Our rehabilitation clinics and home-care customers need a wheeled standing and gait trainer for people whose legs are paralysed or weak.
It must raise a seated user to standing, then move the legs in a walking pattern while one helper looks on.

1. Volume is 200 machines a year. The works cost should stay below €6,500.
2. Users weigh up to 100 kg and are 1.55 to 1.85 m tall. The seat and each foot support must carry 1,000 N alone.
3. Users transfer from wheelchairs with seats about 500 mm high. Raising them may take 30 seconds at most.
4. The walking pattern needs at least 35° of hip swing, 40° of knee bend and 20 full cycles a minute.
5. It must take our hip belts, which have 50 mm webbing, at 500 N a side. It must hold back a knee that gives way, at 400 N forward on the shin. Each hand support must bear 400 N downward.
6. If power fails or someone presses stop, the user must stay where they are. A helper must then be able to bring them down by hand.
7. The empty machine must pass a door opening of 900 by 2,000 mm and be no longer than 1,250 mm.
8. Its mass may be 100 kg at most, since one person pushes it.
9. It runs from a 230 V outlet at a rated 500 W, and must meet IEC 60601-1.
10. A helper must be able to fit it to the next user's lower legs without tools.
11. Duty is two hours of stepping a day, 250 days a year, for five years. It is used indoors and wiped with disinfectant.
12. It must come apart with ordinary hand tools for delivery.

---

**What the loads come to**

1. **The worst case is the whole user on one foot.** The tray's middle lies 110 mm inboard of the leg tube, so 1,000 N bends the shank sideways by 110 N·m. Over a turn I estimate 575 N·m at the hip and 255 N·m at the knee, still to be tested. On the lowered saddle, the user's weight acts up to 402 mm behind the seat pivot, which gives 402 N·m.

**Raising the user through a door-sized machine**

2. **The user is lifted by a saddle from below.** An overhead hoist loses. A user of 1.85 m stands on a tray at least 55 mm up, so the jib and its spreader would have to hang above 1.9 m. A 2,000 mm door leaves less than 100 mm for both. The saddle hangs on an arm pivoted between the knees, and the frame is open behind for the transfer.

3. **One 6 kN medical actuator swings the arm.** At the bottom its line passes 83 mm from the pivot: 402 N·m / 0.083 m = 4.8 kN. Its 95 mm stroke turns the arm by 72° and takes 95 / 5 = 19 s. It brakes without power, and a red lever lowers the user.

4. **The seat arm is 50 × 30 × 3 mm S355 tube.** Plain bending is 402 N·m / 3.9 cm³ = 103 MPa. The flat walls add to that in the bend, where I estimate 280 MPa, to be load-tested.

5. **Two rails carry the seat.** The load acts 748 mm behind them, and they lie 120 mm apart: 748 N·m / 0.12 m = 6.2 kN, pushing one rail and pulling the other. They are 30 × 30 × 3 mm S355, and come close to its yield at their bolt holes, so they are to be load-tested. With IEC 60601-1's factor of at least 2.5 to breaking, S355 may bear 470 / 2.5 = 188 MPa, so rails and seat arm need heavier tube, sized for that.

**Walking with one motor a leg**

6. **A crank drives hip and knee together.** Separate motors would need 575 N·m at the hip and 255 N·m at the knee, with the knee motor swinging on the leg. Four such drives spoil both the cost and the mass. Instead, one crank pin drives a 76 mm link to the thigh and a 370 mm pushrod to the knee.

7. **The linkage sets the gait.** The crank radius is 38 mm, its axis is 123 mm from the hip, and the thigh's lever is 112 mm long. At the two dead points the hip stands 30° forward and 10° back. The knee bends by about 46°.

8. **The drive is a brushed 24 V, 300 W motor on a self-locking 80:1 worm gearbox.** It gives 1.43 N·m × 80 × 0.53, or about 60 N·m, at 25 rpm, and 85 N·m from rest.
   - I estimate that lifting the user on the standing leg takes 43 N·m, or 61 with the weight on heel or ball. Bush friction adds a tenth, so the worst moment briefly passes the rating.
   - A whole user on the swinging tray, which takes a fault, asks about 90 N·m. The drive can't start against that, and holds.

9. **The crank has its own 6305 bearing.** It sees about 7.6 kN, which stays off the gearbox's near bearing. Crank and shaft are S355, so they can be welded together.

**Legs that fit the next user**

10. **The thigh is 50 × 30 × 3 mm tube.** With the hip's whole moment in it, it would see 575 N·m / 3.9 cm³ = 147 MPa. A 2 mm wall would see 198 MPa, and last fewer steps.

11. **The knee's moment goes through one plate.** The pushrod's 4.4 kN acts on a 57 mm lever, giving 250 N·m. The inner plate is 10 mm S355, and its welded tail runs down to 135 mm below the knee, so the moment enters the shank gradually.

12. **The shank telescopes.** A 45 × 25 mm tube slides in a 50 × 30 mm one and is pinched by a cam lever. Knee to tray adjusts by 100 mm. A second lever sets the height of the shin pad. A row of pin holes would hold more surely, but in coarse steps. This leg needs one all the same, with a spring-loaded pin that is pulled by hand.

**A frame that passes the door and comes apart**

13. **Two towers stand on sills, with a loop in front and legs behind.** Loop and legs plug 60 mm into the sills, held by lock pins and pinch screws. The saddle overhangs the castors, which loads them heavily. With the user at the rear setting, the castors turned forward and the machine's weight near the towers, each castor carries about 77 kg of its rated 80. A user who sits 50 mm off centre puts about 85 kg on one of them, which is over its rating.

14. **The hip boxes stand 380 mm apart, fixed.** A sliding width would need a movable joint in the path of the leg loads.

**Power, stops and leads**

15. **The console holds a 500 W medical supply, one board and a touch screen.** Its floor is aluminium, to spread the heat of supply and bridges. Each stop button opens both the relay feed and the bridges' enable line.

16. **Plugs cannot be swapped between kinds.** The 16 mm plugs have 4, 5 or 6 pins, and the motors use 20 mm ones. Motor and sensor leads loop from the console into the front of each hip box. The actuator's lead is tied to the left post and the lower rail.

**How it is made at 200 a year**
- Flat and folded pieces are laser cut and bent. This volume would not repay press tools or dies.
- Frame and legs are cut and bent tube, welded, then powder coated for wiping. Bearing seats and threads are masked.
- The bores of the hip hubs, knee bosses and seat boss are finished after welding, because welding moves them.
- Shafts, pins and bearing housings are turned.
- Shanks, yokes, cranks and drive plates are not handed. One drawing serves both sides.
- Bought in: gearmotors, actuator, encoders, castors, wheels, supply, screen, switches, bearings, bushes and cam levers.

**Assembly and service**
1. Join front loop, towers and rear legs; fit the lock pins and pinch screws.
2. Bolt on the rails, the filled console, the seat bracket, the arm and the actuator.
3. Bolt each hip drive to its tower, then fit the thigh, link, shank with pushrod, and shin pad.
4. Close the hip boxes. Fit saddle and tower covers, plug in the leads and test the stop circuit.
5. For service, the console floor hangs 120 mm down on its leads. Hip covers come off with three cover screws and the belt bolt.

**Check against the brief**
1. Cost: not costed. Two leg motors instead of four, untooled parts and shared left and right pieces serve it.
2. Users and loads: 1,000 N on tray and saddle is to be tested, with the rails nearest to their yield and, like the seat arm, too weak. The castors miss it when the saddle is right back and the user sits off centre; they need a higher rating. The lower leg adjusts from 457 to 557 mm, which suits the height range. The thigh is fixed at 400 mm, so the knee joint will sit off the knee of the tallest users; to be tested. Thighs measure about 0.245 of body height, so from 0.245 × 1,550 = 380 mm to 0.245 × 1,850 = 453 mm: thigh, pushrod and hip height must adjust to that, and the raised saddle must follow the hip while the lowered one stays at 490 mm. The longest thigh brings the hip's moment to 575 × 453 / 400 = 651 N·m, for which leg and drive must be checked.
3. Transfer and lift: met. The lowered saddle is about 490 mm high, and a lift takes 19 s.
4. Gait: met by the linkage, with 40° at the hip, about 46° at the knee and 25 cycles a minute. Cadence under full load is to be tested.
5. Belt webbing: met, with 51 mm slots. Belt, shin and handle loads are to be tested.
6. Power loss: worms and actuator brake hold. A key in each motor winds the legs, and the red lever lowers the seat. To be tested with a user's weight.
7. Size: met. Width is about 790 mm, or 880 with both castors turned outward. Height is about 1,230 mm over the hand control. Length is 1,085 mm with the saddle right back, and about 1,100 as it swings up.
8. Mass: my budget is 77 kg, but the pieces add up to about 89 kg. That is over budget and under the limit; to be weighed. Heavier tube, adjustable thighs and stronger castors may add 100 − 89 = 11 kg at most.
9. Supply: met at 230 V but missed on power, with 500 W as the supply's rated output. At that load it draws about 2.4 A, or 550 W, from the outlet, and its output can peak at 720 W for 3 s. The controller must hold the steady output to 500 × 500 / 550 = 455 W; the draw at the outlet and the cadence are to be measured at that limit. IEC 60601-1 is to be tested.
10. Adjustment without tools: met for leg length, and for the shin pad's height and sideways place. Missed for depth: moving the tray or the pad fore and aft needs hand tools. Hand knobs must replace the screws there, the tray's from below.
11. Duty: to be tested. It means 25 × 60 × 2 × 250 × 5 = 3.75 million cycles, and the weld round the shank's top is the weakest place. Resistance to disinfectant is to be tested too.
12. Taking apart: met, with hex keys, spanners and a cutter for the cable ties.

A question for the buyer: users wider than about 350 mm at the hips do not fit, among them many near 100 kg. May that stand? Hip boxes 50 mm further apart would make 790 + 50 = 840 mm with the castors trailing, which passes the door, but 880 + 50 = 930 mm with both turned outward, which does not. Pushed straight, the castors trail, so the wider machine passes unless it is reversed in the doorway.

**What could still make someone fall**

The leg length is held by friction, with an estimated 1,300 N against 1,000. The mains cord lies over the front loop and must be kept clear of the feet; it has to be tied down the right tower instead. The model that follows has none of the changes above. All of them hold up its release.

design.py (build123d, millimetres) builds the pieces and their assembly, and ends with product, the parts list, where each made piece names the folder of its shop programs. Its other words: bodies: what moves as one, the first standing still; joins: how the copies of a body hold; joints: a tree, each at 0 in the pose drawn; stops: copies that meet at the end of a range; loops: pins that close a linkage; rolls: how it runs on the floor; cables: drawn only; order: each copy with the way it comes from, and how far; show: about six seconds of the product at work; along: threaded on before the wire is fixed; carries: the load of its use; yearly: how many are made in a year; spec: the ratings, loads, sizes and flows of such a product; drives: what moves each axis; tools: tool points with their payload. Part 1 of 4:

FILE: design.py
"""Standing and gait trainer: a wheeled frame, two crank-driven legs and a sit-to-stand saddle.

+x runs to the rear, +y to the user's right, z up. Side -1 is the left, +1 the right.
"""

import functools
import math
from bisect import bisect
from itertools import accumulate

from build123d import *


SIDES = (-1, 1)

# ---- Stock
WALL, CORNER = 2, 3  # wall and outer corner of the box tubes
TUBE_W, TUBE_H = 50, 30  # sills, thighs, shanks and seat arm
ARM_WALL = 3  # the seat arm's bend carries the user's whole moment
INNER_W, INNER_H = 45, 25  # what slides into them
POST_H = 25  # tower hoops and braces, 50 wide
HANDLE_D = 25
SKIN, COVER_T = 1.5, 1.2  # console, and covers of towers and hips
CLEAR = {3: 3.4, 4: 4.5, 6: 6.6, 8: 9, 10: 11}  # clearance holes by thread
PITCH = {3: 0.5, 4: 0.7, 5: 0.8, 6: 1, 8: 1.25, 10: 1.5}
EDGE = 0.5  # lead-in on turned ends
EDGE_BREAK = 0.3  # cut edges that a hand meets are broken by this: milled on flat panels, brushed on bent ones, tumbled on small pieces
ROOT_R = 0.8  # radius at the root of a loaded journal

# ---- Base
TRACK = 357  # middle of each tower from the centre plane
SILL_Z, SILL_FRONT, SILL_REAR = 120, -295, 172
SILL_TOP = SILL_Z + TUBE_H / 2
SOCKET_DEPTH = 60
LOCK_IN, PINCH_IN = 28, 9  # lock pin and pinch screw, from a sill's end
LOCK_D, PINCH_D, PINCH_L = 8, 5, 8  # the pinch screw's thread runs through collar and sill, 5 mm in all
LOCK_HOLE = 8.5
COLLAR_L, COLLAR_T = 46, 3
COLLAR_W = TUBE_W + 2 * COLLAR_T
LOOP_X, LOOP_R = -442, 75
WHEEL_D, WHEEL_W, WHEEL_X = 75, 30, -340
FORK_T = 3
LEG_KNEE, LEG_END, LEG_RISE, LEG_R = 195, 478, 10, 150
CASTOR_X, CASTOR_H, CASTOR_TRAIL, CASTOR_BOSS_D = 434, 128, 30, 32  # the castors reach the floor with the towers upright
CASTOR_SEAT = SILL_Z + (CASTOR_X - LEG_KNEE) * math.tan(math.radians(LEG_RISE)) - INNER_H / 2 / math.cos(math.radians(LEG_RISE))

# ---- Towers
TOWER_HALF, TOWER_TOP, HOOP_R = 118, 1120, 50
POST_X = TOWER_HALF - POST_H / 2
TOWER_IN, TOWER_OUT = TRACK - TUBE_W / 2, TRACK + TUBE_W / 2
HOOP_H = TOWER_TOP - POST_H / 2 - SILL_TOP
COVER_INSET = 2
RIVET_NUT_D, RIVET_NUT_L, RIVET_NUT_HEAD = 6, 9.5, 0.8  # the tower covers lie on these heads
COVER_Y = TOWER_OUT + RIVET_NUT_HEAD
COVER_ROWS = (146, 457, 767)
COVER_SCREWS = [(s * POST_X, z - SILL_TOP) for z in COVER_ROWS for s in SIDES] + [(s * (POST_X - HOOP_R * (1 - math.sqrt(0.5))), HOOP_H - HOOP_R * (1 - math.sqrt(0.5))) for s in SIDES]
POST_PITCH = 60
POST_HOLES = [473 + k * POST_PITCH for k in range(6)]  # the rails' height is set in these
CONSOLE_BOLTS = (914, 976)
INSERT_D = 16  # tapped inserts take the console's bolts, since the hip motor leaves no room for nuts
BRACE_X, BRACE_KNEE, BRACE_TOP, BRACE_R = -217, 373, 443, 60
BRACE_WALL = 1.5
GRAB_Y, GRAB_Z, GRAB_SPAN, GRAB_OUT, GRAB_R = 366, 970, 154, 50, 38  # the grip stands 21 off the hip box and 37 off the post

# ---- Front rails
RAIL, RAIL_X, RAIL_R = 30, -268, 70
RAIL_WALL = 3  # the rails carry the seat's whole moment
RAIL_ZS = (563, 683)
RAIL_MID = sum(RAIL_ZS) / 2
MOUNT_T, MOUNT_W, MOUNT_END = 8, 44, 10  # its end clears the brace's weld at the lowest setting
MOUNT_X = -TOWER_HALF - MOUNT_T  # face that the rails and the console stand on
RAIL_BOLTS = (POST_HOLES[1], POST_HOLES[4])
RAIL_POST_W = 40
POST_SLEEVE, SLEEVE_WALL, SLEEVE_PLAY = 12, 1.5, 0.1  # welded into each bolt hole of a post or shank, so that no bolt crushes the tube
BRACKET_Y, BRACKET_DZ = 31, 7
BRACKET_BOLTS = [(s * BRACKET_Y, z + k * BRACKET_DZ) for z in RAIL_ZS for k in SIDES for s in SIDES]

# ---- Leg linkage. The crank lies level with the hip; one pin drives the link to the thigh and the pushrod to the knee.
# With 1000 N on one tray, at the worst of a turn: 4.4 kN in the pushrod, 5.7 kN in the link, 575 N m at the hip, and -255 to 165 N m at the knee.
# The crank pin then bears 105 MPa, the crankshaft 110, the studs 110 and the hip axle 220.
# In use half the weight hangs in the belt and on the arms.
HIP_X, HIP_Z, THIGH = 128, 1012, 400
CRANK_X, CRANK_R = -123, 38  # from the hip
LINK_L = 76
ROCKER_R, ROCKER_DIP = 112, 48
ROCKER_PIN = (-ROCKER_R * math.cos(math.radians(ROCKER_DIP)), -ROCKER_R * math.sin(math.radians(ROCKER_DIP)))
PUSHROD_L, PUSHROD_W, ROD_T = 370, 32, 8
CRANK_EYE_D = 40  # of link and pushrod
KNEE_LEVER = (-52, 24)
PARKED = {-1: -3, 1: -1}  # crank angles at rest: both legs in mid-stance
PIN_D, PIN_PLAY = 12, 0.04
STUD_D, CRANK_PIN_D = 15, 20
BUSHES = {PIN_D: (14, 9, 20, 1), STUD_D: (17, 9, 23, 1), CRANK_PIN_D: (23, 11.5, 30, 1.5)}  # ISO 3547 by bore: outside, length, flange and its thickness
BUSH_D, _, _, BUSH_FLANGE = BUSHES[PIN_D]
STUD_BUSH_D, STUD_BUSH_L, _, _ = BUSHES[STUD_D]
CRANK_BUSH_D, CRANK_BUSH_L, _, CRANK_FLANGE = BUSHES[CRANK_PIN_D]
ROD_FLOAT, LINK_FLOAT = 0.5, 1  # each way along a pin; the link's far end has more, for the welded thigh's scatter
SEAT_PRESS = 0.03  # a pin is pressed into its plate, then welded round its collar and at its end

# ---- Hip box, from the hip axis
BOX_FRONT, BOX_REAR, BOX_BOTTOM, BOX_TOP, BOX_R = -232, 66, -115, 73, 20  # the thigh stops 29 short of the rear wall
BOX_IN, BACK_T = 190, 5
BACK_Y = TOWER_IN - BACK_T
BOX_LIP = 24  # the front wall turns under by this
TAB_T, TAB_W, TAB_LEG, TAB_HOLE, TAB_END = 2, 18, 17, 9, 7
BOX_TAB_HOLE = 8  # a straight driver passes behind the grab handle to the cover's screws
CLINCH_HOLE = 5.4  # for an M4 clinch nut
BOX_TABS = [(BOX_REAR - COVER_T, z, 180) for z in (17, -84)]  # x, z on the wall, and the way the tab points
BOX_SCREWS = [(x - BOX_TAB_HOLE, z) for x, z, _ in BOX_TABS]
GROMMET_Y, GROMMET_Z, GROMMET_HOLE = 303, -68, 20
LEAD_SLOT = 9  # lets the leads out of the grommet's hole when the cover comes off
LIP_RELIEF = 30  # the lip is cut back by this width beside the motor
BELT_X, BELT_Z, BELT_T, BELT_W = -36, 44, 5, 60
BELT_WELDS = [(BELT_X + s * 12, BELT_Z + 16) for s in SIDES]  # plug welds from inside the cover keep the loop upright
BELT_HOLE = 10.5  # takes up the lean of the welded post
DRIVE_Y, DRIVE_T, DRIVE_HALF = 291, 6, 58  # drive plate
GEAR_Y = DRIVE_Y + DRIVE_T
PILLARS = [(x, s * z) for x, z in ((-209, 38), (-65, 44)) for s in SIDES]
PILLAR_D, PILLAR_L = 18, BACK_Y - GEAR_Y
BELT_POST_D, BELT_POST_L, BELT_POST_TAP, BELT_PILOT = 18, BACK_Y - BOX_IN - COVER_T, 16, (12, 4.5)
GEAR_PCD, GEAR_PILOT, GEAR_L, GEAR_D = 94, 68, 76, 108  # screw circle, pilot and case of a size 50 worm gearbox
GEAR_MID = GEAR_Y + GEAR_L / 2
WORM_OFFSET, WORM_D, WORM_TOP = 50, 46, 54
HOLLOW_D, HOLLOW_OUT, GEAR_PILOT_L = 40, 3, 2.5  # its hollow shaft and its pilots stand out of each face
GEAR_SCREWS = [(GEAR_PCD / 2 * math.cos(math.radians(a)), GEAR_PCD / 2 * math.sin(math.radians(a))) for a in (45, 135, 225, 315)]
CAN_D, CAN_TOP, CAN_BOTTOM = 90, -74, -227
BRUSH_Z, BRUSH_D = CAN_BOTTOM + 19, 14
SHAFT_D, KEY_W, KEY_H, KEY_L, KEY_DEPTH = 25, 8, 7, 45, 4  # DIN 6885 key 8 x 7 in a 25 mm shaft
CRANK_BEARING_OD, CRANK_BEARING_W = 62, 17  # 6305: 7.6 kN at the worst, and 2.6 kN on the gearbox's far bearing
CRANK_BEARING_Y = GEAR_Y - HOLLOW_OUT - CRANK_BEARING_W
HOUSING_D, HOUSING_FLANGE, HOUSING_LIP, RING_FLOAT = 76, 7, (55, 1.5), 0.5  # the outer ring floats; the gearbox locates the shaft
SHAFT_COLLAR, PIN_COLLAR = (33, 4), (30, 3)  # diameter and length
CRANK_T, CRANK_W, CRANK_SUNK, CRANK_PIN_SEAT = 15, 40, 3, 22  # shaft and pin end CRANK_SUNK inside the crank, for their welds
CRANK_Y = CRANK_BEARING_Y - SHAFT_COLLAR[1] - CRANK_T
CRANK_WASHER, CRANK_SINK = (40, 5), 13.5  # with the end screw, it clamps the bearing and the hollow shaft on the crankshaft
ENCODER_RING, ENCODER_GAP, ENCODER_HEAD = (54, 4), 0.5, (16, 20, 5.5)  # ring on the crank washer, and read head on the gearbox's outer face
ENCODER_X = ENCODER_RING[0] / 2 + ENCODER_GAP
ENCODER_SCREWS, ENCODER_EAR_T, ENCODER_PLATE_T = [(42, s * 15) for s in SIDES], 3.5, 3
BEARING_D, BEARING_OD, BEARING_W = 25, 47, 12  # 6005 on the hip axle
HUB_D, HUB_L, HUB_Y = 60, 70, 213
CIRCLIP_D, CIRCLIP_W = 49.5, 1.85  # DIN 472 47 grooves, a shoulder for each bearing
SLEEVE_D, SLEEVE_BORE, END_WASHER_T, AXLE_COLLAR_D, AXLE_SPIGOT = 32, 25.2, 3, 32, 15
AXLE_WASHER_D = 19  # lies beside the tower's post
SLEEVE_RIM = (46.4, 4)  # centres the bearing sleeve in the hub until the axle enters
AXLE_RING_L = DRIVE_Y - HUB_Y - HUB_L

# ---- Legs, from the knee axis
LEG_Y = 250
LEG_IN, LEG_OUT = LEG_Y - TUBE_W / 2, LEG_Y + TUBE_W / 2
THIGH_WALL = 3
ROCKER_T, ROCKER_RING, ROCKER_NOSE, ROCKER_GAP = 10, 38, 14, 4  # the gap keeps it off the thigh's walls
YOKE_T, YOKE_FRONT, YOKE_HALF, YOKE_PAD, YOKE_GAP = 10, -40, 35, 14, 2
YOKE_Z = ROCKER_PIN[1] - ROCKER_NOSE
BOSS_D, BOSS_COPE = 30, 5
KNEE_T, KNEE_STRAP_T, SHIM_T, KNEE_PIN_L = 10, 5, 2.5, 70  # the pin's shoulder runs through plate and strap
KNEE_IN, KNEE_OUT = LEG_IN - KNEE_T, LEG_OUT + SHIM_T
THIGH_Y = LEG_Y + SHIM_T / 2
KNEE_BOLTS, KNEE_FOOT = (-28, -54), -64
KNEE_THROAT_R = 60  # from the knee plate's nose down to the shank
KNEE_HALF, KNEE_TAIL, SHANK_CAP_T = 13, (4, -135), 2.5  # the knee plate runs out in a tail: half its width and its end
STUD_SEAT, STUD_COLLAR, STUD_THREAD, PIVOT_WASHER = 16, (22, 2.5), 17, (25, 10.5, 4)  # DIN 7349 washer, thick enough to centre on the thread
RELIEF_D, RELIEF_W = 7.8, 2.5  # DIN 76 relief behind an M10 thread
STUD_GROOVE, STUD_TIP = (12, 1.35), 2.5  # DIN 6799 12; the pushrod sweeps past the rocker's stud, and leaves no room for a nut
PUSHROD_Y = LEG_IN + STUD_COLLAR[1] + ROD_FLOAT + BUSH_FLANGE
PIVOT_END = PUSHROD_Y + ROD_T + ROD_FLOAT
LINK_Y = CRANK_Y - PIN_COLLAR[1] - ROD_FLOAT - CRANK_FLANGE - ROD_T
ROCKER_Y = LINK_Y + ROD_T + BUSH_FLANGE + LINK_FLOAT + STUD_COLLAR[1]
CRANK_PIN_END, CRANK_PIN_TAP = PUSHROD_Y - CRANK_FLANGE - ROD_FLOAT, 16
PIN_SLEEVE_Y = PUSHROD_Y - CRANK_FLANGE + CRANK_BUSH_L + 0.1  # the bushes stand out of their rods, so plate and paint take nothing from the float
PIN_SLEEVE = (28, CRANK_PIN_D + 0.2, LINK_Y + ROD_T + CRANK_FLANGE - CRANK_BUSH_L - 0.1 - PIN_SLEEVE_Y)
SHANK_TOP, SHANK_END = -19, -424
SLOT_W = 8.5
SHIN_Z, SHIN_DOWN, SHIN_SLOT_TOP = -178, 8, -72
LEVER_Z, LONGER, SHORTER = -402, 25, 75
SLIT_W, SLIT_TOP = 4, -305  # in the outer wall; the inner wall stays whole, and carries the tray's moment
LINER_T, LINER_W, LINER_L = 0.6, 40, 2 * (LEVER_Z - SHANK_END)
SOLE_Z, SLIDER_L = -535, 255
SLIDER_LEAD = 1  # chamfer that leads the slider's end over the liner
SLIDER_SHIFT = (TUBE_H - 2 * WALL - INNER_H) / 2  # the slider lies against the rear wall
# A clamp squeezes a slotted tube onto a block, and gains two friction faces. The block is guided by a land with the bar's round edges,
# and is rebated above it to clear the tube's seam
SPACER_PLAY, SPACER_SIDE, SPACER_LEAD = 0.5, 1, 14
SPACER_LAND, SPACER_REBATE, SPACER_R = 7, 2, 2
SLIDER_SPACER = (70, INNER_W - 2 * WALL - SPACER_SIDE, INNER_H - 2 * WALL - SPACER_PLAY)
SPACER_HOLE_D, SPACER_HOLE_AT = 25, 38  # lightens the slider's block, this far below the stud
ARM_SPACER = (50, TUBE_W - 2 * ARM_WALL - SPACER_SIDE, TUBE_H - 2 * ARM_WALL - SPACER_PLAY)
CAM_AT, CAM_STUD = 13, 48  # a cam lever's pin over its seat, and the length of its stud

# ---- Floor of the hip box, from the hip axis. It leaves a lane for the pushrod, and a slot for the thigh, which a shutter closes in front
FLOOR_GAP = 1
SLOT_IN, SLOT_OUT, SLOT_FRONT = THIGH_Y - TUBE_W / 2 - FLOOR_GAP, THIGH_Y + TUBE_W / 2 + FLOOR_GAP, -87
LANE_IN, LANE_OUT = PUSHROD_Y - ROD_FLOAT - FLOOR_GAP, PUSHROD_Y + ROD_T + ROD_FLOAT + FLOOR_GAP
CAN_X, CAN_GAP = CRANK_X - WORM_OFFSET, 3
PAN_FLANGE, PAN_SCREWS = (14, 55), [(-72, -75), (-48, -102)]  # the pan's flange at the rear and across the back plate's notch, and its screws
TONGUE, TONGUE_SCREW = (20, 30), (BOX_FRONT + BOX_LIP + 11, 262)  # on the cover's lip; it holds the pan's front
SHUTTER_T, SHUTTER_FRONT, SHUTTER_REAR = 2, -110, -19.5  # its rear edge keeps 1 to 5 ahead of the thigh
SHUTTER_WING, SHUTTER_SLOT = (-88, 44, 294), (-82, 38)  # its wing's two ends and outer edge; its slot's two ends
SHUTTER_PIN, SHUTTER_PIN_D, SHUTTER_PIN_L = (-23, -94), 4, 16  # on the thigh's yoke; it drives the shutter by a slanted slot in the shutter's ear
EAR_SLANT, EAR_RISE, EAR_RIM, EAR_PLAY = 42, (-4, 26), 7, 0.6  # the slot from upright, and its ends below and above the pin of an upright thigh
GUIDE_Y, GUIDE_XS, GUIDE_L = 286, (-62, -30), 4
STANDOFF_D = 4.2

# ---- Foot tray and shin pad
FOOT_Y, FOOT_T, CUFF_Y = 140, 10, 135
FOOT_RIB = (10, 16)  # thickness and depth
FOOT_WINDOWS = ((-11, -30, -32), (22, 62, 66))  # under the tray, each side of the rib: the straight edge, and both ends of the slanted one
TRAY_SCREWS = (14, 70)
TRAY_SETS = (0, 15, 30)  # the tray can be screwed on this far forward, and its toe still clears the floor on the longest leg
TRAY_HALF, TRAY_HEEL, TRAY_TOE, SOLE_T, TRAY_T = 57, 78, -150, 3, 2
TRAY_WALL, TRAY_FRONT = 36, -108
STRAP_X, STRAP_Z, STRAP_W, STRAP_TOP, STRAP_R, WEB_T = -83, 22, 44, 76, 22, 2
RING_WIRE, RING_BARS, STRAP_TAPE = 4, (34, 50), (38, 66)  # the ring's wire and the height of its two bars; the hook-and-loop tape
STRAP_RIVETS = (-11, 11)
CLAMP_T, HOOK_T, CLAMP_H, CLAMP_FRONT = 5, 3, 52, -44
SHIN_BEND = 7.5  # inside radius that 5 mm S355 bears
CLAMP_IN, CLAMP_PLAY = KNEE_IN - 3 - CLAMP_T, 0.6  # the clamp's bend clears the knee plate's tail
ARM_T, ARM_H, ARM_TAIL, ARM_FRONT, ARM_TIP = 5, 50, 68, -80, 81
ARM_BOLTS, CALF_SCREW = [(-30, 12), (-30, -12)], 58
ARM_SLOTS = ((-62, -2), (12, 44))  # the cuff goes 29 back and 25 forward, where a bridge behind the clamp stops it clear of the rails
PAD_T, PAD_Z, PAD_H, PAD_WING, PAD_FLARE, PAD_RIVET = 2, 25, 92, 22, 35, 28  # the last two in degrees round each wing's curve
CUFF_T, CUFF_HALF, CUFF_R, CUFF_WINGS, CUFF_H, CUFF_Z = 12, 63, 38, (255, 165), 136, 40  # the outer wing wraps round the calf
CALF_DROP, CALF_L, CALF_W, BUCKLE_RIVET = 20, 84, 38, 76
CUFF_STRAP_AT, CUFF_STRAP_L = (125, -25), 320  # on the inner wing

# ---- Seat
LIFT_X, LIFT_Z = 78, 566
BRACKET_X, BRACKET_T, BRACKET_W, CHEEK_T, WEB = RAIL_X + RAIL / 2, 5, 40, 4, 3
BRACKET_WINDOW = (28, 80)  # lightens the plate between the cheeks
CHEEK_FRONT = BRACKET_X + BRACKET_T - LIFT_X
CHEEK_RISE, CHEEK_KNEE, CHEEK_R = 130, -45, 80
SEAT_BOSS_L = TUBE_W - 2 * BUSH_FLANGE - 0.4
FIXED_EYE, ROD_EYE, EYE_D = (-300, -44), (-30, -80), 10  # actuator eyes, from the pivot
STROKE = 95
LUG_T, EAR_T = 5, 6
ARM_TOP, ARM_DROP, ARM_REACH, ARM_R = -31, -174, 442, 80
SADDLE_X, SADDLE_SET = 372, 30  # knob from the pivot, and its travel each way
CARRIAGE, CARRIAGE_HOLE, NECK = (55, 35, 100), 12, 8.4  # NECK takes the square of a DIN 603 M8 coach bolt
GRIP_TAPE, GRIP_TAPE_Y = (90, 15, 0.8), 14  # under the carriage's top
SADDLE_PLATE, SADDLE_PLATE_T, BOARD_T = (160, 106), 3, 12
SADDLE_SCREWS = [(x, s * 42) for x in (-45, 80) for s in SIDES]
PIPING_D, PIPING_AT = 3, 0.15  # the cover's seam, and how far round the upper half it lies
SADDLE_MID, HIDE_T, HIDE_Z = 28, 1, 10  # widest line above the board's underside; the cover's thickness and lower edge
SADDLE_ROWS = [(x, -w, w, 7, top, (3.4, 5), SADDLE_MID) for x, w, top in ((-160, 86, 85), (-25, 91, 76), (15, 95, 74), (65, 97, 86), (140, 96, 90))]

# ---- Console: x down its slope from the tower, z square to its top
DESK_Z, DESK_SLOPE, DESK_L, DESK_BACK, DESK_H, DESK_R = 1049, 23, 203, -42, 44, 70
DESK_LEG, DESK_FOOT, DESK_FOOT_R, DESK_PLATE_TOP = 37, 876, 22, 1088
MOUNT_WINDOW = (28, 38)  # lightens the mount between its bolts
HANDLE_Z, HANDLE_RISE, HANDLE_L, HANDLE_IN, HANDLE_R = 1069, 30, 204, 170, 45
SCREEN_X, SCREEN, SCREEN_HOLE = -118, (100, 165), (101, 166)  # the glass of a 7 inch module, and its window
SCREEN_BOARD, SCREEN_DROP, SCREEN_DEPTH = (105, 190), 6, 11  # its board hangs on four standoffs
SCREEN_SCREWS = [(i * 48, j * 90) for i in SIDES for j in SIDES]
STOP_X, STOP_Y, STOP_HOLE = -148, 287, 22
ROCKER_AT, ROCKER_HOLE = (-80, 290), (30, 22)
INLET_AT, INLET_HOLE = (-85, 150), (32, 28)  # IEC 60320 C14 with fuse drawer
SOCKET_X = -105
SENSOR_SOCKETS, LIFT_SOCKET, HAND_SOCKET = [(SOCKET_X, s * 255) for s in SIDES], (SOCKET_X, -338), (-68, -338)
SMALL_SOCKETS, SMALL_D = [*SENSOR_SOCKETS, LIFT_SOCKET, HAND_SOCKET], 16
MOTOR_SOCKETS, MOTOR_D = [(SOCKET_X, s * 296) for s in SIDES], 20
SUPPLY_AT, SUPPLY = (-159, 140), (81, 232, 31)
SUPPLY_SCREWS = [(i * 30, j * 105) for i in SIDES for j in SIDES]
PCB_AT, PCB, PCB_T, PCB_LIFT = (-126, -140), (120, 190), 1.6, 8
PCB_SCREWS = [(i * (PCB[0] / 2 - 5), j * (PCB[1] / 2 - 5)) for i in SIDES for j in (-1, 0, 1)]
BRIDGE_IN, GAP_PAD = 28.5, (34, 22)  # the bridges' switches from the board's edge, and the pad that cools them
PCB_FUSE, FUSE_PEG = (-37.4, 61.6), 2.4  # the main fuse's holder and its peg
PCB_PLUGS = {"supply": (-41, PCB[1] / 2), "right": (10, PCB[1] / 2), "left": (-38, -PCB[1] / 2), "lift": (4, -PCB[1] / 2),  # these lie flat at the edges
             "screen": (44, 56), "right sensors": (41, 80), "right stop": (44, 40), "left stop": (44, -44), "seat": (33, -62), "left sensors": (34, -82), "hand": (53, -66)}
GAP_PADS = [(x, y - math.copysign(BRIDGE_IN, y)) for x, y in (PCB_PLUGS["left"], PCB_PLUGS["right"])]
EARTH_AT, BOND_Z = (-95, 205), -20  # earth studs in the floor and in the rear wall
FLOOR_TABS = [(-DESK_L + SKIN, y, 0) for y in (-290, 0, 290)] + [(DESK_BACK - SKIN, y, 180) for y in (-290, 0, 290)]
VENTS = [(x, -38 + 10 * k) for x in (-162, -85) for k in range(6)]  # a high and a low row, between board and supply
PENDANT, PENDANT_Y, PENDANT_TILT, PENDANT_TOP, CLIP_T = (150, 58, 18), -240, 45, -53, 1.5


# ==== Sketch helpers

def outline(*corners):
    """A face through corners (x, y) or (x, y, radius)."""
    face = Face(Wire.make_polygon([c[:2] for c in corners]))
    for x, y, radius in (c for c in corners if len(c) > 2):
        face = face.fillet_2d(radius, [min(face.vertices(), key=lambda v: math.hypot(v.X - x, v.Y - y))])
    return face if face.normal_at().Z > 0 else -face


def strip(t, *line):
    """Section of a bent sheet: its middle line runs through (x, y) ends and (x, y, inside radius) bends."""
    ways = [(Vector(b[:2]) - Vector(a[:2])).normalized() for a, b in zip(line, line[1:])]
    banks = {-1: [], 1: []}
    for p, a, b in zip(line, [ways[0], *ways], [*ways, ways[-1]]):
        out = Vector(-a.Y - b.Y, a.X + b.X) * (t / 2 / (1 + a.dot(b)))
        for s in SIDES:
            banks[s].append((p[0] + s * out.X, p[1] + s * out.Y, *(r + t * (s * a.cross(b).Z < 0) for r in p[2:])))
    return outline(*banks[1], *banks[-1][::-1])


def box_section(w, h, wall=WALL):
    corner = CORNER * wall / WALL
    with BuildSketch() as section:
        RectangleRounded(w, h, corner)
        RectangleRounded(w - 2 * wall, h - 2 * wall, corner - wall, mode=Mode.SUBTRACT)
    return section.sketch


def round_section(d):
    with BuildSketch() as section:
        Circle(d / 2)
        Circle(d / 2 - WALL, mode=Mode.SUBTRACT)
    return section.sketch


def bent(section, line, radius):
    """Section and path of a tube that is bent in the XY plane; the section's width lies in that plane."""
    with BuildLine() as path:
        FilletPolyline(*line, radius=radius)
    heading = (Vector(line[1]) - Vector(line[0])).normalized()
    return Plane(Vector(line[0]), x_dir=(-heading.Y, heading.X, 0), z_dir=heading) * section.face(), path.wire()


def turned(*profile):
    """Half section of a turned piece, through (radius, z)."""
    return Plane.XZ * outline(*profile)


def groove(d, at, width):
    return turned((d / 2, at), (d, at), (d, at + width), (d / 2, at + width))


def ring_profile(d, bore, length, edge=EDGE):
    a, b = bore / 2, d / 2
    return [(a + edge, 0), (b - edge, 0), (b, edge), (b, length - edge), (b - edge, length), (a + edge, length), (a, length - edge), (a, edge)]


def polar(r, angle):
    return r * math.cos(math.radians(angle)), r * math.sin(math.radians(angle))


def bearing(a, b):
    return math.degrees(math.atan2(b[1] - a[1], b[0] - a[0]))


def tab_hole(x, y, angle):
    return x + polar(TAB_HOLE, angle)[0], y + polar(TAB_HOLE, angle)[1]


# ==== Base

SILL_LOCKS = (SILL_FRONT + LOCK_IN, SILL_REAR - LOCK_IN)
SILL_PINCHES = (SILL_FRONT + PINCH_IN, SILL_REAR - PINCH_IN)
LOOP_LINE = [(SILL_FRONT + SOCKET_DEPTH, -TRACK), (LOOP_X, -TRACK), (LOOP_X, TRACK), (SILL_FRONT + SOCKET_DEPTH, TRACK)]
LEG_LINE = [(SILL_REAR - SOCKET_DEPTH, 0), (LEG_KNEE, 0), (LEG_END, (LEG_END - LEG_KNEE) * math.tan(math.radians(LEG_RISE)))]


def make_sill():
    with BuildPart() as sill:
        extrude(Plane.YZ.offset(SILL_FRONT) * box_section(TUBE_W, TUBE_H), SILL_REAR - SILL_FRONT)
        with Locations(Plane.XZ):
            with Locations(*[(x, 0) for x in SILL_LOCKS]):
                Hole(LOCK_HOLE / 2)
            with Locations(*[(x, 0) for x in SILL_PINCHES]):
                Hole(PINCH_D / 2)
    return sill.part


def make_socket_collar():
    """Stiffens a sill's mouth, which lies at x = 0."""
    y, top = (COLLAR_W - COLLAR_T) / 2, (TUBE_H + COLLAR_T) / 2
    with BuildPart() as collar:
        extrude(Plane.YZ * strip(COLLAR_T, (-y, -TUBE_H / 2), (-y, top, CORNER), (y, top, CORNER), (y, -TUBE_H / 2)), -COLLAR_L)
        with Locations(Plane.XZ):
            with Locations((-LOCK_IN, 0)):
                Hole(LOCK_HOLE / 2)
            with Locations((-PINCH_IN, 0)):
                Hole(PINCH_D / 2)
    return collar.part


def make_front_loop():
    with BuildPart() as loop:
        sweep(*bent(box_section(INNER_W, INNER_H), LOOP_LINE, LOOP_R))
        with Locations(Plane.XZ), Locations((SILL_LOCKS[0], 0)):
            Hole(LOCK_HOLE / 2)
    return loop.part


def make_fork_plate():
    top = SILL_Z - WHEEL_D / 2 + 4
    with BuildPart() as plate:
        extrude(outline((-22, top, 3), (-26, 30), (-20, -16, 12), (22, -16, 12), (36, top - 20), (36, top, 3)), FORK_T)
        Hole(LOCK_HOLE / 2)
    return plate.part


def make_rear_leg():
    with BuildPart() as leg:
        sweep(*bent(box_section(INNER_H, INNER_W), LEG_LINE, LEG_R))
        with Locations((SILL_LOCKS[1], 0)):
            Hole(LOCK_HOLE / 2)
        with Locations(Plane.XZ), Locations((CASTOR_X, 0)):
            Hole(CLEAR[10] / 2)
    return leg.part


def make_castor_boss():
    """A wedge that stands the castor upright under the rising leg."""
    with BuildPart() as boss:
        with BuildSketch():
            Circle(CASTOR_BOSS_D / 2)
        extrude(amount=CASTOR_BOSS_D)
        split(bisect_by=Plane.XY.offset(CASTOR_SEAT - CASTOR_H).rotated((0, -LEG_RISE, 0)), keep=Keep.BOTTOM)
        Hole(10 / 2)
    return boss.part


# ==== Towers and rails

HOOP_LINE = [(-POST_X, 0), (-POST_X, HOOP_H), (POST_X, HOOP_H), (POST_X, 0)]
BRACE_SLOPE = math.degrees(math.atan2(BRACE_TOP - BRACE_KNEE, -TOWER_HALF - BRACE_X))
BRACE_END = -TOWER_HALF - BRACE_X
BRACE_LINE = [(0, 0), (0, BRACE_KNEE - SILL_TOP), (BRACE_END + polar(12, BRACE_SLOPE)[0], BRACE_TOP - SILL_TOP + polar(12, BRACE_SLOPE)[1])]
GRAB_LINE = [(0, -GRAB_SPAN / 2), (GRAB_OUT, -GRAB_SPAN / 2), (GRAB_OUT, GRAB_SPAN / 2), (0, GRAB_SPAN / 2)]
RAIL_LINE = [(0, -TRACK), (RAIL_X - MOUNT_X, -TRACK), (RAIL_X - MOUNT_X, TRACK), (0, TRACK)]
RAIL_POST_L = RAIL_ZS[1] - RAIL_ZS[0] - RAIL


def make_left_hoop():
    with BuildPart() as hoop:
        sweep(*bent(box_section(POST_H, TUBE_W), HOOP_LINE, HOOP_R))
        with Locations(*[(x, y, TUBE_W / 2) for x, y in COVER_SCREWS]):
            Hole(RIVET_NUT_D / 2, 2 * WALL)
        with Locations(Plane.YZ.offset(-TOWER_HALF)):
            with Locations(*[(z - SILL_TOP, 0) for z in POST_HOLES]):
                Hole((POST_SLEEVE + SLEEVE_PLAY) / 2, POST_H)
            with Locations(*[(z - SILL_TOP, 0) for z in CONSOLE_BOLTS]):
                Hole((INSERT_D + SLEEVE_PLAY) / 2, POST_H)
    return hoop.part


def make_right_hoop():
    with BuildPart() as hoop:
        add(make_left_hoop())
        mirror(about=Plane.XY, mode=Mode.REPLACE)
    return hoop.part


def make_brace():
    with BuildPart() as brace:
        sweep(*bent(box_section(POST_H, TUBE_W, BRACE_WALL), BRACE_LINE, BRACE_R))
        split(bisect_by=Plane.YZ.offset(BRACE_END), keep=Keep.BOTTOM)
    return brace.part


def make_grab_handle():
    with BuildPart() as handle:
        sweep(*bent(round_section(HANDLE_D), GRAB_LINE, GRAB_R))
    return handle.part


def make_tower_cover():
    x, top, bottom = TOWER_HALF - COVER_INSET, TOWER_TOP - COVER_INSET - SILL_TOP, COVER_INSET - TUBE_H
    r = HOOP_R + POST_H / 2 - COVER_INSET
    with BuildPart() as cover:
        extrude(outline((-x, bottom, 2), (x, bottom, 2), (x, top, r), (-x, top, r)), COVER_T)
        with Locations(*COVER_SCREWS):
            Hole(5 / 2)
    return cover.part


def make_rail():
    with BuildPart() as rail:
        sweep(*bent(box_section(RAIL, RAIL, RAIL_WALL), RAIL_LINE, RAIL_R))
        with Locations(Plane.YZ.offset(BRACKET_X - MOUNT_X)), GridLocations(2 * BRACKET_Y, 2 * BRACKET_DZ, 2, 2):
            Hole(CLEAR[6] / 2, RAIL)
    return rail.part


def crush_sleeve(length):
    with BuildPart() as sleeve:
        with BuildSketch():
            Circle(POST_SLEEVE / 2)
            Circle(POST_SLEEVE / 2 - SLEEVE_WALL, mode=Mode.SUBTRACT)
        extrude(amount=length)
    return sleeve.part


def make_post_sleeve():
    return crush_sleeve(POST_H)


def make_post_insert():
    with BuildPart() as insert:
        revolve(turned(*ring_profile(INSERT_D, 8, POST_H)), Axis.Z)
    return insert.part


def make_rail_post():
    with BuildPart() as post:
        extrude(box_section(RAIL, RAIL_POST_W), RAIL_POST_L)
    return post.part


def make_rail_mount():
    span = RAIL_BOLTS[1] - RAIL_BOLTS[0]
    with BuildPart() as mount:
        with BuildSketch():
            RectangleRounded(MOUNT_W, span + 2 * MOUNT_END, 4)
            with GridLocations(1, span, 1, 2):
                Circle(CLEAR[8] / 2, mode=Mode.SUBTRACT)
        extrude(amount=MOUNT_T)
    return mount.part


# ==== Hip box and drive

BAND_W = BACK_Y - BOX_IN - COVER_T
AXLE_TIP, SPIGOT_R = BACK_Y - HUB_Y - EDGE, AXLE_SPIGOT / 2 - 0.02
AXLE_PROFILE = [(0, -4.5), (SPIGOT_R - EDGE, -4.5), (SPIGOT_R, -4), (SPIGOT_R, 0), (AXLE_COLLAR_D / 2 - EDGE, 0), (AXLE_COLLAR_D / 2, EDGE), (AXLE_COLLAR_D / 2, PILLAR_L - EDGE),
                (AXLE_COLLAR_D / 2 - EDGE, PILLAR_L), (BEARING_D / 2 - 0.01, PILLAR_L), (BEARING_D / 2 - 0.01, AXLE_TIP - 1), (BEARING_D / 2 - 1, AXLE_TIP), (0, AXLE_TIP)]
AXLE_TAP = 22


def pin_profile(seat, depth, collar, d, tip):
    """A pin's seat below z = 0, its collar, and its journal up to the chamfer at its tip."""
    r, j = (seat + SEAT_PRESS) / 2, d / 2
    return [(0, -depth), (r - EDGE, -depth), (r, EDGE - depth), (r, 0), (collar[0] / 2, 0), (collar[0] / 2, collar[1]), (j, collar[1], ROOT_R), (j, tip - EDGE), (j - EDGE, tip)]


SHAFT_STEP = SHAFT_COLLAR[1] + CRANK_BEARING_W  # a k5 seat for the bearing, and beyond it a sliding fit in the hollow shaft
SHAFT_TIP, SHAFT_TAP = SHAFT_STEP + GEAR_L + 2 * HOLLOW_OUT - 2, 18
SHAFT_PROFILE = [*pin_profile(SHAFT_D, CRANK_T - CRANK_SUNK, SHAFT_COLLAR, SHAFT_D + 0.01, SHAFT_TIP)[:-2], (SHAFT_D / 2 + 0.005, SHAFT_STEP - 1), (SHAFT_D / 2 - 0.01, SHAFT_STEP),
                 (SHAFT_D / 2 - 0.01, SHAFT_TIP - EDGE), (SHAFT_D / 2 - 0.01 - EDGE, SHAFT_TIP), (0, SHAFT_TIP)]
CRANK_PIN_TIP = CRANK_Y - CRANK_PIN_END
CRANK_PIN_PROFILE = [*pin_profile(CRANK_PIN_SEAT, CRANK_T - CRANK_SUNK, PIN_COLLAR, CRANK_PIN_D - PIN_PLAY, CRANK_PIN_TIP), (0, CRANK_PIN_TIP)]
STUD_SHOULDER = PIVOT_END - LEG_IN
STUD_PROFILE = [*pin_profile(STUD_SEAT, KNEE_T, STUD_COLLAR, STUD_D - PIN_PLAY, STUD_SHOULDER),
                (5, STUD_SHOULDER), (5, STUD_SHOULDER + STUD_THREAD - 1), (4, STUD_SHOULDER + STUD_THREAD), (0, STUD_SHOULDER + STUD_THREAD)]
ROCKER_GROOVE = STUD_COLLAR[1] + STUD_BUSH_L + 2 * LINK_FLOAT
ROCKER_STUD_TIP = ROCKER_GROOVE + STUD_GROOVE[1] + STUD_TIP
ROCKER_STUD_PROFILE = [*pin_profile(STUD_SEAT, ROCKER_T, STUD_COLLAR, STUD_D - PIN_PLAY, ROCKER_STUD_TIP), (0, ROCKER_STUD_TIP)]
BELT_POST_PROFILE = [(0, -BELT_PILOT[1]), (BELT_PILOT[0] / 2 - 1, -BELT_PILOT[1]), (BELT_PILOT[0] / 2, 1 - BELT_PILOT[1]), (BELT_PILOT[0] / 2, 0), (BELT_POST_D / 2 - EDGE, 0), (BELT_POST_D / 2, EDGE),
                     (BELT_POST_D / 2, BELT_POST_L - EDGE), (BELT_POST_D / 2 - EDGE, BELT_POST_L), (0, BELT_POST_L)]
SLEEVE_L = HUB_L - 2 * BEARING_W

# The bearing housing's z runs outward from the drive plate's inner face.
HOUSING_SEAT, HOUSING_TOP = CRANK_BEARING_Y - RING_FLOAT - DRIVE_Y, DRIVE_T - 0.2
HOUSING_END, HOUSING_R = HOUSING_SEAT - HOUSING_LIP[1], HOUSING_D / 2
HOUSING_NOSE = [(HOUSING_R - EDGE, HOUSING_END), (HOUSING_R, HOUSING_END + EDGE), (HOUSING_R, -HOUSING_FLANGE), (GEAR_D / 2 - EDGE, -HOUSING_FLANGE), (GEAR_D / 2, EDGE - HOUSING_FLANGE)]
HOUSING_SPIGOT = [(HOUSING_R - EDGE, HOUSING_TOP), (HOUSING_R, HOUSING_TOP - EDGE), (HOUSING_R, 0), (GEAR_D / 2 - EDGE, 0), (GEAR_D / 2, -EDGE)]
HOUSING_BORE = [(GEAR_PILOT / 2 + 0.02 + EDGE, HOUSING_TOP), (GEAR_PILOT / 2 + 0.02, HOUSING_TOP - EDGE), (GEAR_PILOT / 2 + 0.02, DRIVE_T - HOLLOW_OUT),  # H7 for the gearbox's pilot and for the bearing
                (CRANK_BEARING_OD / 2 + 0.01 + EDGE, DRIVE_T - HOLLOW_OUT), (CRANK_BEARING_OD / 2 + 0.01, DRIVE_T - HOLLOW_OUT - EDGE), (CRANK_BEARING_OD / 2 + 0.01, HOUSING_SEAT),
                (HOUSING_LIP[0] / 2, HOUSING_SEAT), (HOUSING_LIP[0] / 2, HOUSING_END)]


def make_back_plate():
    # Welded to the tower; the gearmotor passes through its notch
    top, below = GEAR_D / 2 + CAN_GAP, BOX_BOTTOM - 1
    can, front, rear = CAN_X - CAN_D / 2 - CAN_GAP, CAN_X - WORM_D / 2 - 2, PILLARS[-1][0] - PILLAR_D
    with BuildPart() as plate:
        extrude(outline((BOX_FRONT, BOX_BOTTOM, BOX_R), (BOX_REAR, BOX_BOTTOM), (BOX_REAR, BOX_TOP, BOX_R), (BOX_FRONT, BOX_TOP, BOX_R)), BACK_T)
        with BuildSketch():
            add(outline((can, below), (can, -58, 6), (front, -50, 6), (front, top, 8), (CRANK_X, top), (rear, 0), (rear, below)))
            with Locations((CRANK_X, 0)):
                Circle(top)
            Circle(AXLE_SPIGOT / 2)
            with Locations(*PILLARS):
                Circle(CLEAR[8] / 2)
            with Locations((BELT_X, BELT_Z)):
                Circle((BELT_PILOT[0] + 0.2) / 2)
            with Locations(*BOX_SCREWS, *PAN_SCREWS):
                Circle(5 / 2)
            with Locations((-35, 59)):
                SlotOverall(42, 6)
        extrude(amount=BACK_T, mode=Mode.SUBTRACT)
    return plate.part


def make_box_face():
    with BuildPart() as face:
        extrude(outline((BOX_FRONT, BOX_BOTTOM, BOX_R), (BOX_REAR, BOX_BOTTOM), (BOX_REAR, BOX_TOP, BOX_R), (BOX_FRONT, BOX_TOP, BOX_R)), COVER_T)
        with Locations((BELT_X, BELT_Z)):
            Hole(BELT_HOLE / 2)
        with Locations(*BELT_WELDS):
            Hole(6 / 2)
    return face.part


def make_left_box_band():
    """Rear wall, top and front wall of a hip box; z runs outward, and is 0 at the back plate."""
    h, r = COVER_T / 2, BOX_R - COVER_T
    with BuildPart() as band:
        extrude(strip(COVER_T, (BOX_REAR - h, BOX_BOTTOM), (BOX_REAR - h, BOX_TOP - h, r), (BOX_FRONT + h, BOX_TOP - h, r), (BOX_FRONT + h, BOX_BOTTOM + h, r), (BOX_FRONT + BOX_LIP, BOX_BOTTOM + h)), -BAND_W)
        with BuildSketch(), Locations((BOX_FRONT + BOX_R, BOX_BOTTOM + BOX_R)):
            add(outline((0, 0), polar(2 * BOX_R, 240), polar(2 * BOX_R, 300)))
        extrude(amount=-LIP_RELIEF, mode=Mode.SUBTRACT)
        with BuildSketch(Plane.XY.offset(LANE_IN - BACK_Y)), Locations((BOX_FRONT + BOX_R, BOX_BOTTOM + BOX_R)):
            add(outline((0, 0), polar(2 * BOX_R, 200), polar(2 * BOX_R, 250), polar(2 * BOX_R, 300)))  # the pushrod's lane ends 27 ahead of its swing
        extrude(amount=LANE_OUT - LANE_IN, mode=Mode.SUBTRACT)
        with Locations((BOX_FRONT + BOX_LIP, BOX_BOTTOM, TONGUE_SCREW[1] - BACK_Y)):
            Box(TONGUE[0], COVER_T, TONGUE[1], align=(Align.MIN, Align.MIN, Align.CENTER))
        with Locations(Plane.XZ.offset(-BOX_BOTTOM)), Locations((TONGUE_SCREW[0], TONGUE_SCREW[1] - BACK_Y)):
            Hole(CLINCH_HOLE / 2, 2 * COVER_T)
        with Locations(Plane.YZ.offset(BOX_FRONT)), Locations((GROMMET_Z, GROMMET_Y - BACK_Y)):
            Hole(GROMMET_HOLE / 2, 2 * COVER_T)
        with Locations((BOX_FRONT, GROMMET_Z, 0)):
            Box(4 * COVER_T, LEAD_SLOT, BACK_Y - GROMMET_Y, align=(Align.CENTER, Align.CENTER, Align.MAX), mode=Mode.SUBTRACT)
        with Locations(Plane.YZ.offset(BOX_REAR)), Locations(*[(z + 4.5 * s, -6) for _, z, _ in BOX_TABS for s in SIDES]):
            Hole(2.5 / 2, 2 * COVER_T)  # plug welds for the tabs
    return band.part


def make_right_box_band():
    with BuildPart() as band:
        add(make_left_box_band())
        mirror(about=Plane.XY, mode=Mode.REPLACE)
    return band.part


def make_box_floor():
    # The strip inboard of the thigh and the pushrod; it is welded to the cover
    front = BOX_FRONT + BOX_R
    with BuildPart() as floor:
        extrude(outline((front, BOX_IN), (BOX_REAR, BOX_IN), (BOX_REAR, SLOT_IN), (SLOT_FRONT, SLOT_IN, 2), (SLOT_FRONT - 10, LANE_IN, 2), (front, LANE_IN)), COVER_T)
    return floor.part


def make_right_box_pan():
    # The floor outboard of the thigh and the pushrod; its top lies at z = 0, and its flange on the back plate
    h, (low, high), front, rear = SKIN / 2, PAN_FLANGE, BOX_FRONT + BOX_R, BOX_REAR - 2
    start, step = CAN_X + CAN_D / 2 + CAN_GAP, PAN_SCREWS[-1][0] + 10
    with BuildPart() as pan:
        extrude(Plane.YZ.offset(start) * strip(SKIN, (SLOT_OUT, -h), (BACK_Y - h, -h, SKIN), (BACK_Y - h, high)), rear - start)
        extrude(Plane.XZ * outline((step, low, 5), (rear + 1, low), (rear + 1, high + 1), (step, high + 1)), -BACK_Y, mode=Mode.SUBTRACT)
        with BuildSketch():
            add(outline((front, LANE_OUT), (SLOT_FRONT, LANE_OUT, 2), (SLOT_FRONT, SLOT_OUT), (start, BACK_Y - 10), (CAN_X, BACK_Y - 10), (front, BACK_Y - LIP_RELIEF)))
            with Locations((CAN_X, GEAR_MID)):
                Circle(CAN_D / 2 + CAN_GAP, mode=Mode.SUBTRACT)
        extrude(amount=-SKIN)
        with Locations(TONGUE_SCREW):
            Hole(6 / 2)
        with Locations(*[(x, GUIDE_Y) for x in GUIDE_XS]):
            Hole(STANDOFF_D / 2)
        with Locations(Plane.XZ.offset(-BACK_Y)), Locations(*[(x, z - BOX_BOTTOM) for x, z in PAN_SCREWS]):
            Hole(CLINCH_HOLE / 2, 2 * SKIN)
    return pan.part


def make_left_box_pan():
    with BuildPart() as pan:
        add(make_right_box_pan())
        mirror(about=Plane.XZ, mode=Mode.REPLACE)
    return pan.part


def make_right_shutter():
    # From the axis of an upright thigh
    h, (fore, aft, edge), (x, z) = SHUTTER_T / 2, SHUTTER_WING, SHUTTER_PIN
    (x0, z0), (x1, z1) = ((x + rise * math.tan(math.radians(EAR_SLANT)), z - BOX_BOTTOM + rise) for rise in EAR_RISE)
    front, rear, top = x0 - EAR_RIM - 2, x1 + EAR_RIM, z1 + EAR_RIM - 1
    with BuildPart() as shutter:
        extrude(Plane.YZ.offset(front) * strip(SHUTTER_T, (edge, h), (edge + SHUTTER_T + h, h, SHUTTER_T), (edge + SHUTTER_T + h, top)), rear - front)
        with BuildSketch(Plane.XZ):
            add(outline((front - 1, -1), (rear + 1, -1), (rear + 1, top + 1), (x1 - 3, top + 1), (front - 1, z0)))
        extrude(amount=-BACK_Y, mode=Mode.INTERSECT)
        with BuildSketch(Plane.XZ):
            SlotCenterPoint(((x0 + x1) / 2, (z0 + z1) / 2), (x1, z1), SHUTTER_PIN_D + EAR_PLAY)
        extrude(amount=-BACK_Y, mode=Mode.SUBTRACT)
        with BuildSketch():
            add(outline((SHUTTER_FRONT, LANE_OUT - ROD_FLOAT, 6), (SHUTTER_REAR, LANE_OUT - ROD_FLOAT, 2), (SHUTTER_REAR, SLOT_OUT + FLOOR_GAP, 2), (aft, SLOT_OUT + FLOOR_GAP, 3),
                        (aft, edge, 3), (fore, edge, 6), (SHUTTER_FRONT, SLOT_OUT + 4, 6)))
            SlotCenterPoint((sum(SHUTTER_SLOT) / 2, GUIDE_Y), (SHUTTER_SLOT[1], GUIDE_Y), STANDOFF_D + 0.3, mode=Mode.SUBTRACT)
        extrude(amount=SHUTTER_T)
    return shutter.part


def make_left_shutter():
    with BuildPart() as shutter:
        add(make_right_shutter())
        mirror(about=Plane.XZ, mode=Mode.REPLACE)
    return shutter.part


def angle_tab(reach):
    """Its back is welded to a wall at x = 0; its foot lies on z = 0, and takes a clinch nut at reach."""
    h = TAB_T / 2
    with BuildPart() as angle:
        extrude(Plane.XZ * strip(TAB_T, (h, TAB_LEG), (h, h, TAB_T), (reach + TAB_END, h)), TAB_W / 2, both=True)
        with Locations((reach, 0)):
            Hole(CLINCH_HOLE / 2)
    return angle.part


def make_cover_tab():
    return angle_tab(BOX_TAB_HOLE)


def make_floor_tab():
    return angle_tab(TAB_HOLE)

def make_belt_loop():
    """Takes the 50 mm webbing of the user's hip belt."""
    w = BELT_W / 2
    with BuildPart() as loop:
        extrude(outline((0, -22, 10), (w, 26), (w, 50, 3), (-w, 50, 3), (-w, 26)), BELT_T)
        with BuildSketch():
            Circle(BELT_HOLE / 2)
            with Locations((0, 33.5), (0, 43)):
                SlotOverall(51, 5)
        extrude(amount=BELT_T, mode=Mode.SUBTRACT)
    return loop.part


def make_drive_plate():
    # The same for both sides. The hip axle alone locates it, and it passes clear of the belt post
    front, post, fork = PILLARS[0][0] - 13, BELT_POST_D / 2 + 4, CRANK_X - GEAR_D / 2 - 6
    with BuildPart() as plate:
        extrude(outline((front, -48, 12), (CRANK_X - 30, -DRIVE_HALF, 40), (-40, -DRIVE_HALF, 14), (26, -20, 16), (26, 22, 16), (BELT_X + post, BELT_Z - post), (BELT_X - post, BELT_Z - post, 8), (BELT_X - post, DRIVE_HALF, 8),
                        (CRANK_X - 30, DRIVE_HALF, 40), (front, 48, 12), (front, 26, 8), (fork, 12, 8), (fork, -12, 8), (front, -26, 8)), DRIVE_T)
        Hole(BEARING_D / 2)
        with Locations(*PILLARS):
            Hole(CLEAR[8] / 2)
        with Locations((CRANK_X, 0)):
            Hole((HOUSING_D + 0.2) / 2)
            with Locations(*GEAR_SCREWS):
                Hole(CLEAR[6] / 2)
    return plate.part


def make_bearing_housing():
    # Carries the crank's bearing, and centres the gearbox on it
    with BuildPart() as housing:
        revolve(turned(*HOUSING_NOSE, *HOUSING_SPIGOT[::-1], *HOUSING_BORE), Axis.Z)
        with Locations(*GEAR_SCREWS):
            Hole(CLEAR[6] / 2)
    return housing.part


def make_pillar():
    with BuildPart() as pillar:
        revolve(turned(*ring_profile(PILLAR_D, 8, PILLAR_L)), Axis.Z)
    return pillar.part


def make_belt_post():
    # Takes the belt's load past the cover: its pilot stands in the back plate, to which it is welded in line with the tower's post
    with BuildPart() as post:
        revolve(turned(*BELT_POST_PROFILE), Axis.Z)
        with Locations((0, 0, BELT_POST_L)):
            Hole(8 / 2, BELT_POST_TAP)
    return post.part


def make_hip_axle():
    with BuildPart() as axle:
        revolve(turned(*AXLE_PROFILE), Axis.Z)
        with Locations((0, 0, AXLE_PROFILE[0][1]), (0, 0, AXLE_TIP)):
            Hole(8 / 2, AXLE_TAP)
    return axle.part


def make_axle_ring():
    with BuildPart() as ring:
        revolve(turned(*ring_profile(SLEEVE_D, SLEEVE_BORE, AXLE_RING_L)), Axis.Z)
    return ring.part


def make_bearing_sleeve():
    with BuildPart() as sleeve:
        revolve(turned(*ring_profile(SLEEVE_D, SLEEVE_BORE, SLEEVE_L)), Axis.Z)
        with BuildSketch(Plane.XY.offset(SLEEVE_L / 2)):
            Circle(SLEEVE_RIM[0] / 2)
            Circle(SLEEVE_BORE / 2, mode=Mode.SUBTRACT)
        extrude(amount=SLEEVE_RIM[1] / 2, both=True)
    return sleeve.part


def thick_washer(d):
    with BuildPart() as washer:
        with BuildSketch():
            Circle(d / 2)
            Circle(LOCK_HOLE / 2, mode=Mode.SUBTRACT)
        extrude(amount=END_WASHER_T)
    return washer.part


def make_end_washer():
    return thick_washer(SLEEVE_D)


def make_axle_washer():
    return thick_washer(AXLE_WASHER_D)


def make_crank():
    with BuildPart() as crank:
        with BuildSketch():
            with Locations((CRANK_R / 2, 0)):
                SlotCenterToCenter(CRANK_R, CRANK_W)
        extrude(amount=CRANK_T)
        Hole(SHAFT_D / 2)
        with Locations((CRANK_R, 0)):
            Hole(CRANK_PIN_SEAT / 2)
    return crank.part


def make_crankshaft():
    """Its keyway is open at the end, so that the key goes in after the shaft has passed the bearing."""
    with BuildPart() as shaft:
        revolve(turned(*SHAFT_PROFILE), Axis.Z)
        with Locations((0, 0, SHAFT_TIP)):
            Hole(6 / 2, SHAFT_TAP)
        with BuildSketch(Plane.YZ.offset(SHAFT_D / 2 - KEY_DEPTH)):
            SlotCenterPoint((0, SHAFT_TIP), (0, SHAFT_TIP - KEY_L), KEY_W)
        extrude(amount=KEY_H, mode=Mode.SUBTRACT)
    return shaft.part


def make_crank_washer():
    with BuildPart() as washer:
        with BuildSketch():
            Circle(CRANK_WASHER[0] / 2)
        extrude(amount=CRANK_WASHER[1])
        with Locations((0, 0, CRANK_WASHER[1])):
            CounterSinkHole(CLEAR[6] / 2, CRANK_SINK / 2, counter_sink_angle=90)
    return washer.part


def make_encoder_plate():
    # Holds the read head on the gearbox's two rear screw holes
    (x, z), r = GEAR_SCREWS[0], GEAR_D / 2
    with BuildPart() as plate:
        with BuildSketch():
            add(outline((x - 9, -z - 8, 4), (x + 8, -z - 8, 6), (r - 2, -z + 12, 8), (r - 2, z - 12, 8), (x + 8, z + 8, 6), (x - 9, z + 8, 4)))
            Circle((GEAR_PILOT + 0.4) / 2, mode=Mode.SUBTRACT)
        extrude(amount=ENCODER_PLATE_T)
        with Locations((x, z), (x, -z)):
            Hole(CLEAR[6] / 2)
        with Locations(*ENCODER_SCREWS):
            Hole(3 / 2)
    return plate.part


def make_crank_pin():
    with BuildPart() as pin:
        revolve(turned(*CRANK_PIN_PROFILE), Axis.Z)
        with Locations((0, 0, CRANK_PIN_TIP)):
            Hole(8 / 2, CRANK_PIN_TAP)
    return pin.part


def make_pin_sleeve():
    with BuildPart() as sleeve:
        revolve(turned(*ring_profile(*PIN_SLEEVE)), Axis.Z)
    return sleeve.part


def make_pivot_stud():
    with BuildPart() as stud:
        revolve(turned(*STUD_PROFILE), Axis.Z)
        revolve(groove(RELIEF_D, STUD_SHOULDER, RELIEF_W), Axis.Z, mode=Mode.SUBTRACT)
    return stud.part


def make_rocker_stud():
    with BuildPart() as stud:
        revolve(turned(*ROCKER_STUD_PROFILE), Axis.Z)
        revolve(groove(STUD_GROOVE[0], ROCKER_GROOVE, STUD_GROOVE[1]), Axis.Z, mode=Mode.SUBTRACT)
    return stud.part


def rod(length):
    with BuildPart() as bar:
        with BuildSketch():
            with Locations((length / 2, 0)):
                SlotCenterToCenter(length, PUSHROD_W)
            Circle(CRANK_EYE_D / 2)
        extrude(amount=ROD_T)
        Hole(CRANK_BUSH_D / 2)
        with Locations((length, 0)):
            Hole(STUD_BUSH_D / 2)
    return bar.part


def make_hip_link():
    return rod(LINK_L)


def make_pushrod():
    return rod(PUSHROD_L)


# ==== Legs

HUB_BORE = BEARING_OD - 0.02  # N7 seat
HUB_GROOVES = (BEARING_W, HUB_L - BEARING_W - CIRCLIP_W)
THIGH_TOP, THIGH_END = -25, BOSS_COPE - THIGH
SHANK_SLOT = (SHIN_Z - SHIN_DOWN - 0.25, SHIN_SLOT_TOP)
SLIDER_SLOT = (LEVER_Z - SOLE_Z - SHORTER + 0.25, LEVER_Z - SOLE_Z + LONGER - 0.25)


def make_hip_hub():
    with BuildPart() as hub:
        revolve(turned(*ring_profile(HUB_D, HUB_BORE, HUB_L)), Axis.Z)
        with Locations(*[(0, 0, z + CIRCLIP_W / 2) for z in HUB_GROOVES]):
            Cylinder(CIRCLIP_D / 2, CIRCLIP_W, mode=Mode.SUBTRACT)
    return hub.part


def make_thigh():
    """Coped at both ends for the hub and the knee boss."""
    with BuildPart() as thigh:
        extrude(Plane.XY.offset(THIGH_END) * box_section(TUBE_H, TUBE_W, THIGH_WALL), THIGH_TOP - THIGH_END)
        with Locations(Plane.XZ):
            Hole(HUB_D / 2, TUBE_W)
            with Locations((0, -THIGH)):
                Hole(BOSS_D / 2, TUBE_W)
    return thigh.part


def make_rocker():
    # The thigh's lever: it is welded round the hub and to the yoke, which lies in its step, and nowhere to the tube
    (x, y), lean = ROCKER_PIN, ROCKER_DIP + math.degrees(math.asin((ROCKER_RING - ROCKER_NOSE) / ROCKER_R))
    with BuildPart() as rocker:
        with BuildSketch():
            add(outline((x - ROCKER_NOSE / math.tan(math.radians(lean / 2)), YOKE_Z, ROCKER_NOSE), (YOKE_FRONT, YOKE_Z), (YOKE_FRONT, YOKE_Z + YOKE_T), (0, YOKE_Z + YOKE_T), (0, 0), polar(ROCKER_RING, 90 + lean)))
            Circle(ROCKER_RING)
            Rectangle(TUBE_H + 2 * ROCKER_GAP, ROCKER_R, align=(Align.CENTER, Align.MAX), mode=Mode.SUBTRACT)
        extrude(amount=ROCKER_T)
        Hole((HUB_D + 0.2) / 2)
        with Locations(ROCKER_PIN):
            Hole(STUD_SEAT / 2)
    return rocker.part


def make_thigh_yoke():
    # Takes the rocker's push round the thigh's front wall. Its two pads are welded to the middle of the side walls, where the tube's bending is nil
    pad, wall, front = YOKE_PAD / 2, TUBE_W / 2 + 0.1, -TUBE_H / 2 - YOKE_GAP
    half = [(front, wall + YOKE_GAP, 4), (-pad - YOKE_GAP, wall + YOKE_GAP), (-pad, wall), (pad, wall), (pad, YOKE_HALF - 3, 3), (front, YOKE_HALF), (SHUTTER_PIN[0] - 6, YOKE_HALF, 6), (YOKE_FRONT, YOKE_HALF - 16, 4)]
    with BuildPart() as yoke:
        extrude(outline(*half, *[(x, -y, *r) for x, y, *r in half[::-1]]), YOKE_T)
    return yoke.part


def make_knee_boss():
    with BuildPart() as boss:
        revolve(turned(*ring_profile(BOSS_D, BUSH_D, TUBE_W)), Axis.Z)
    return boss.part
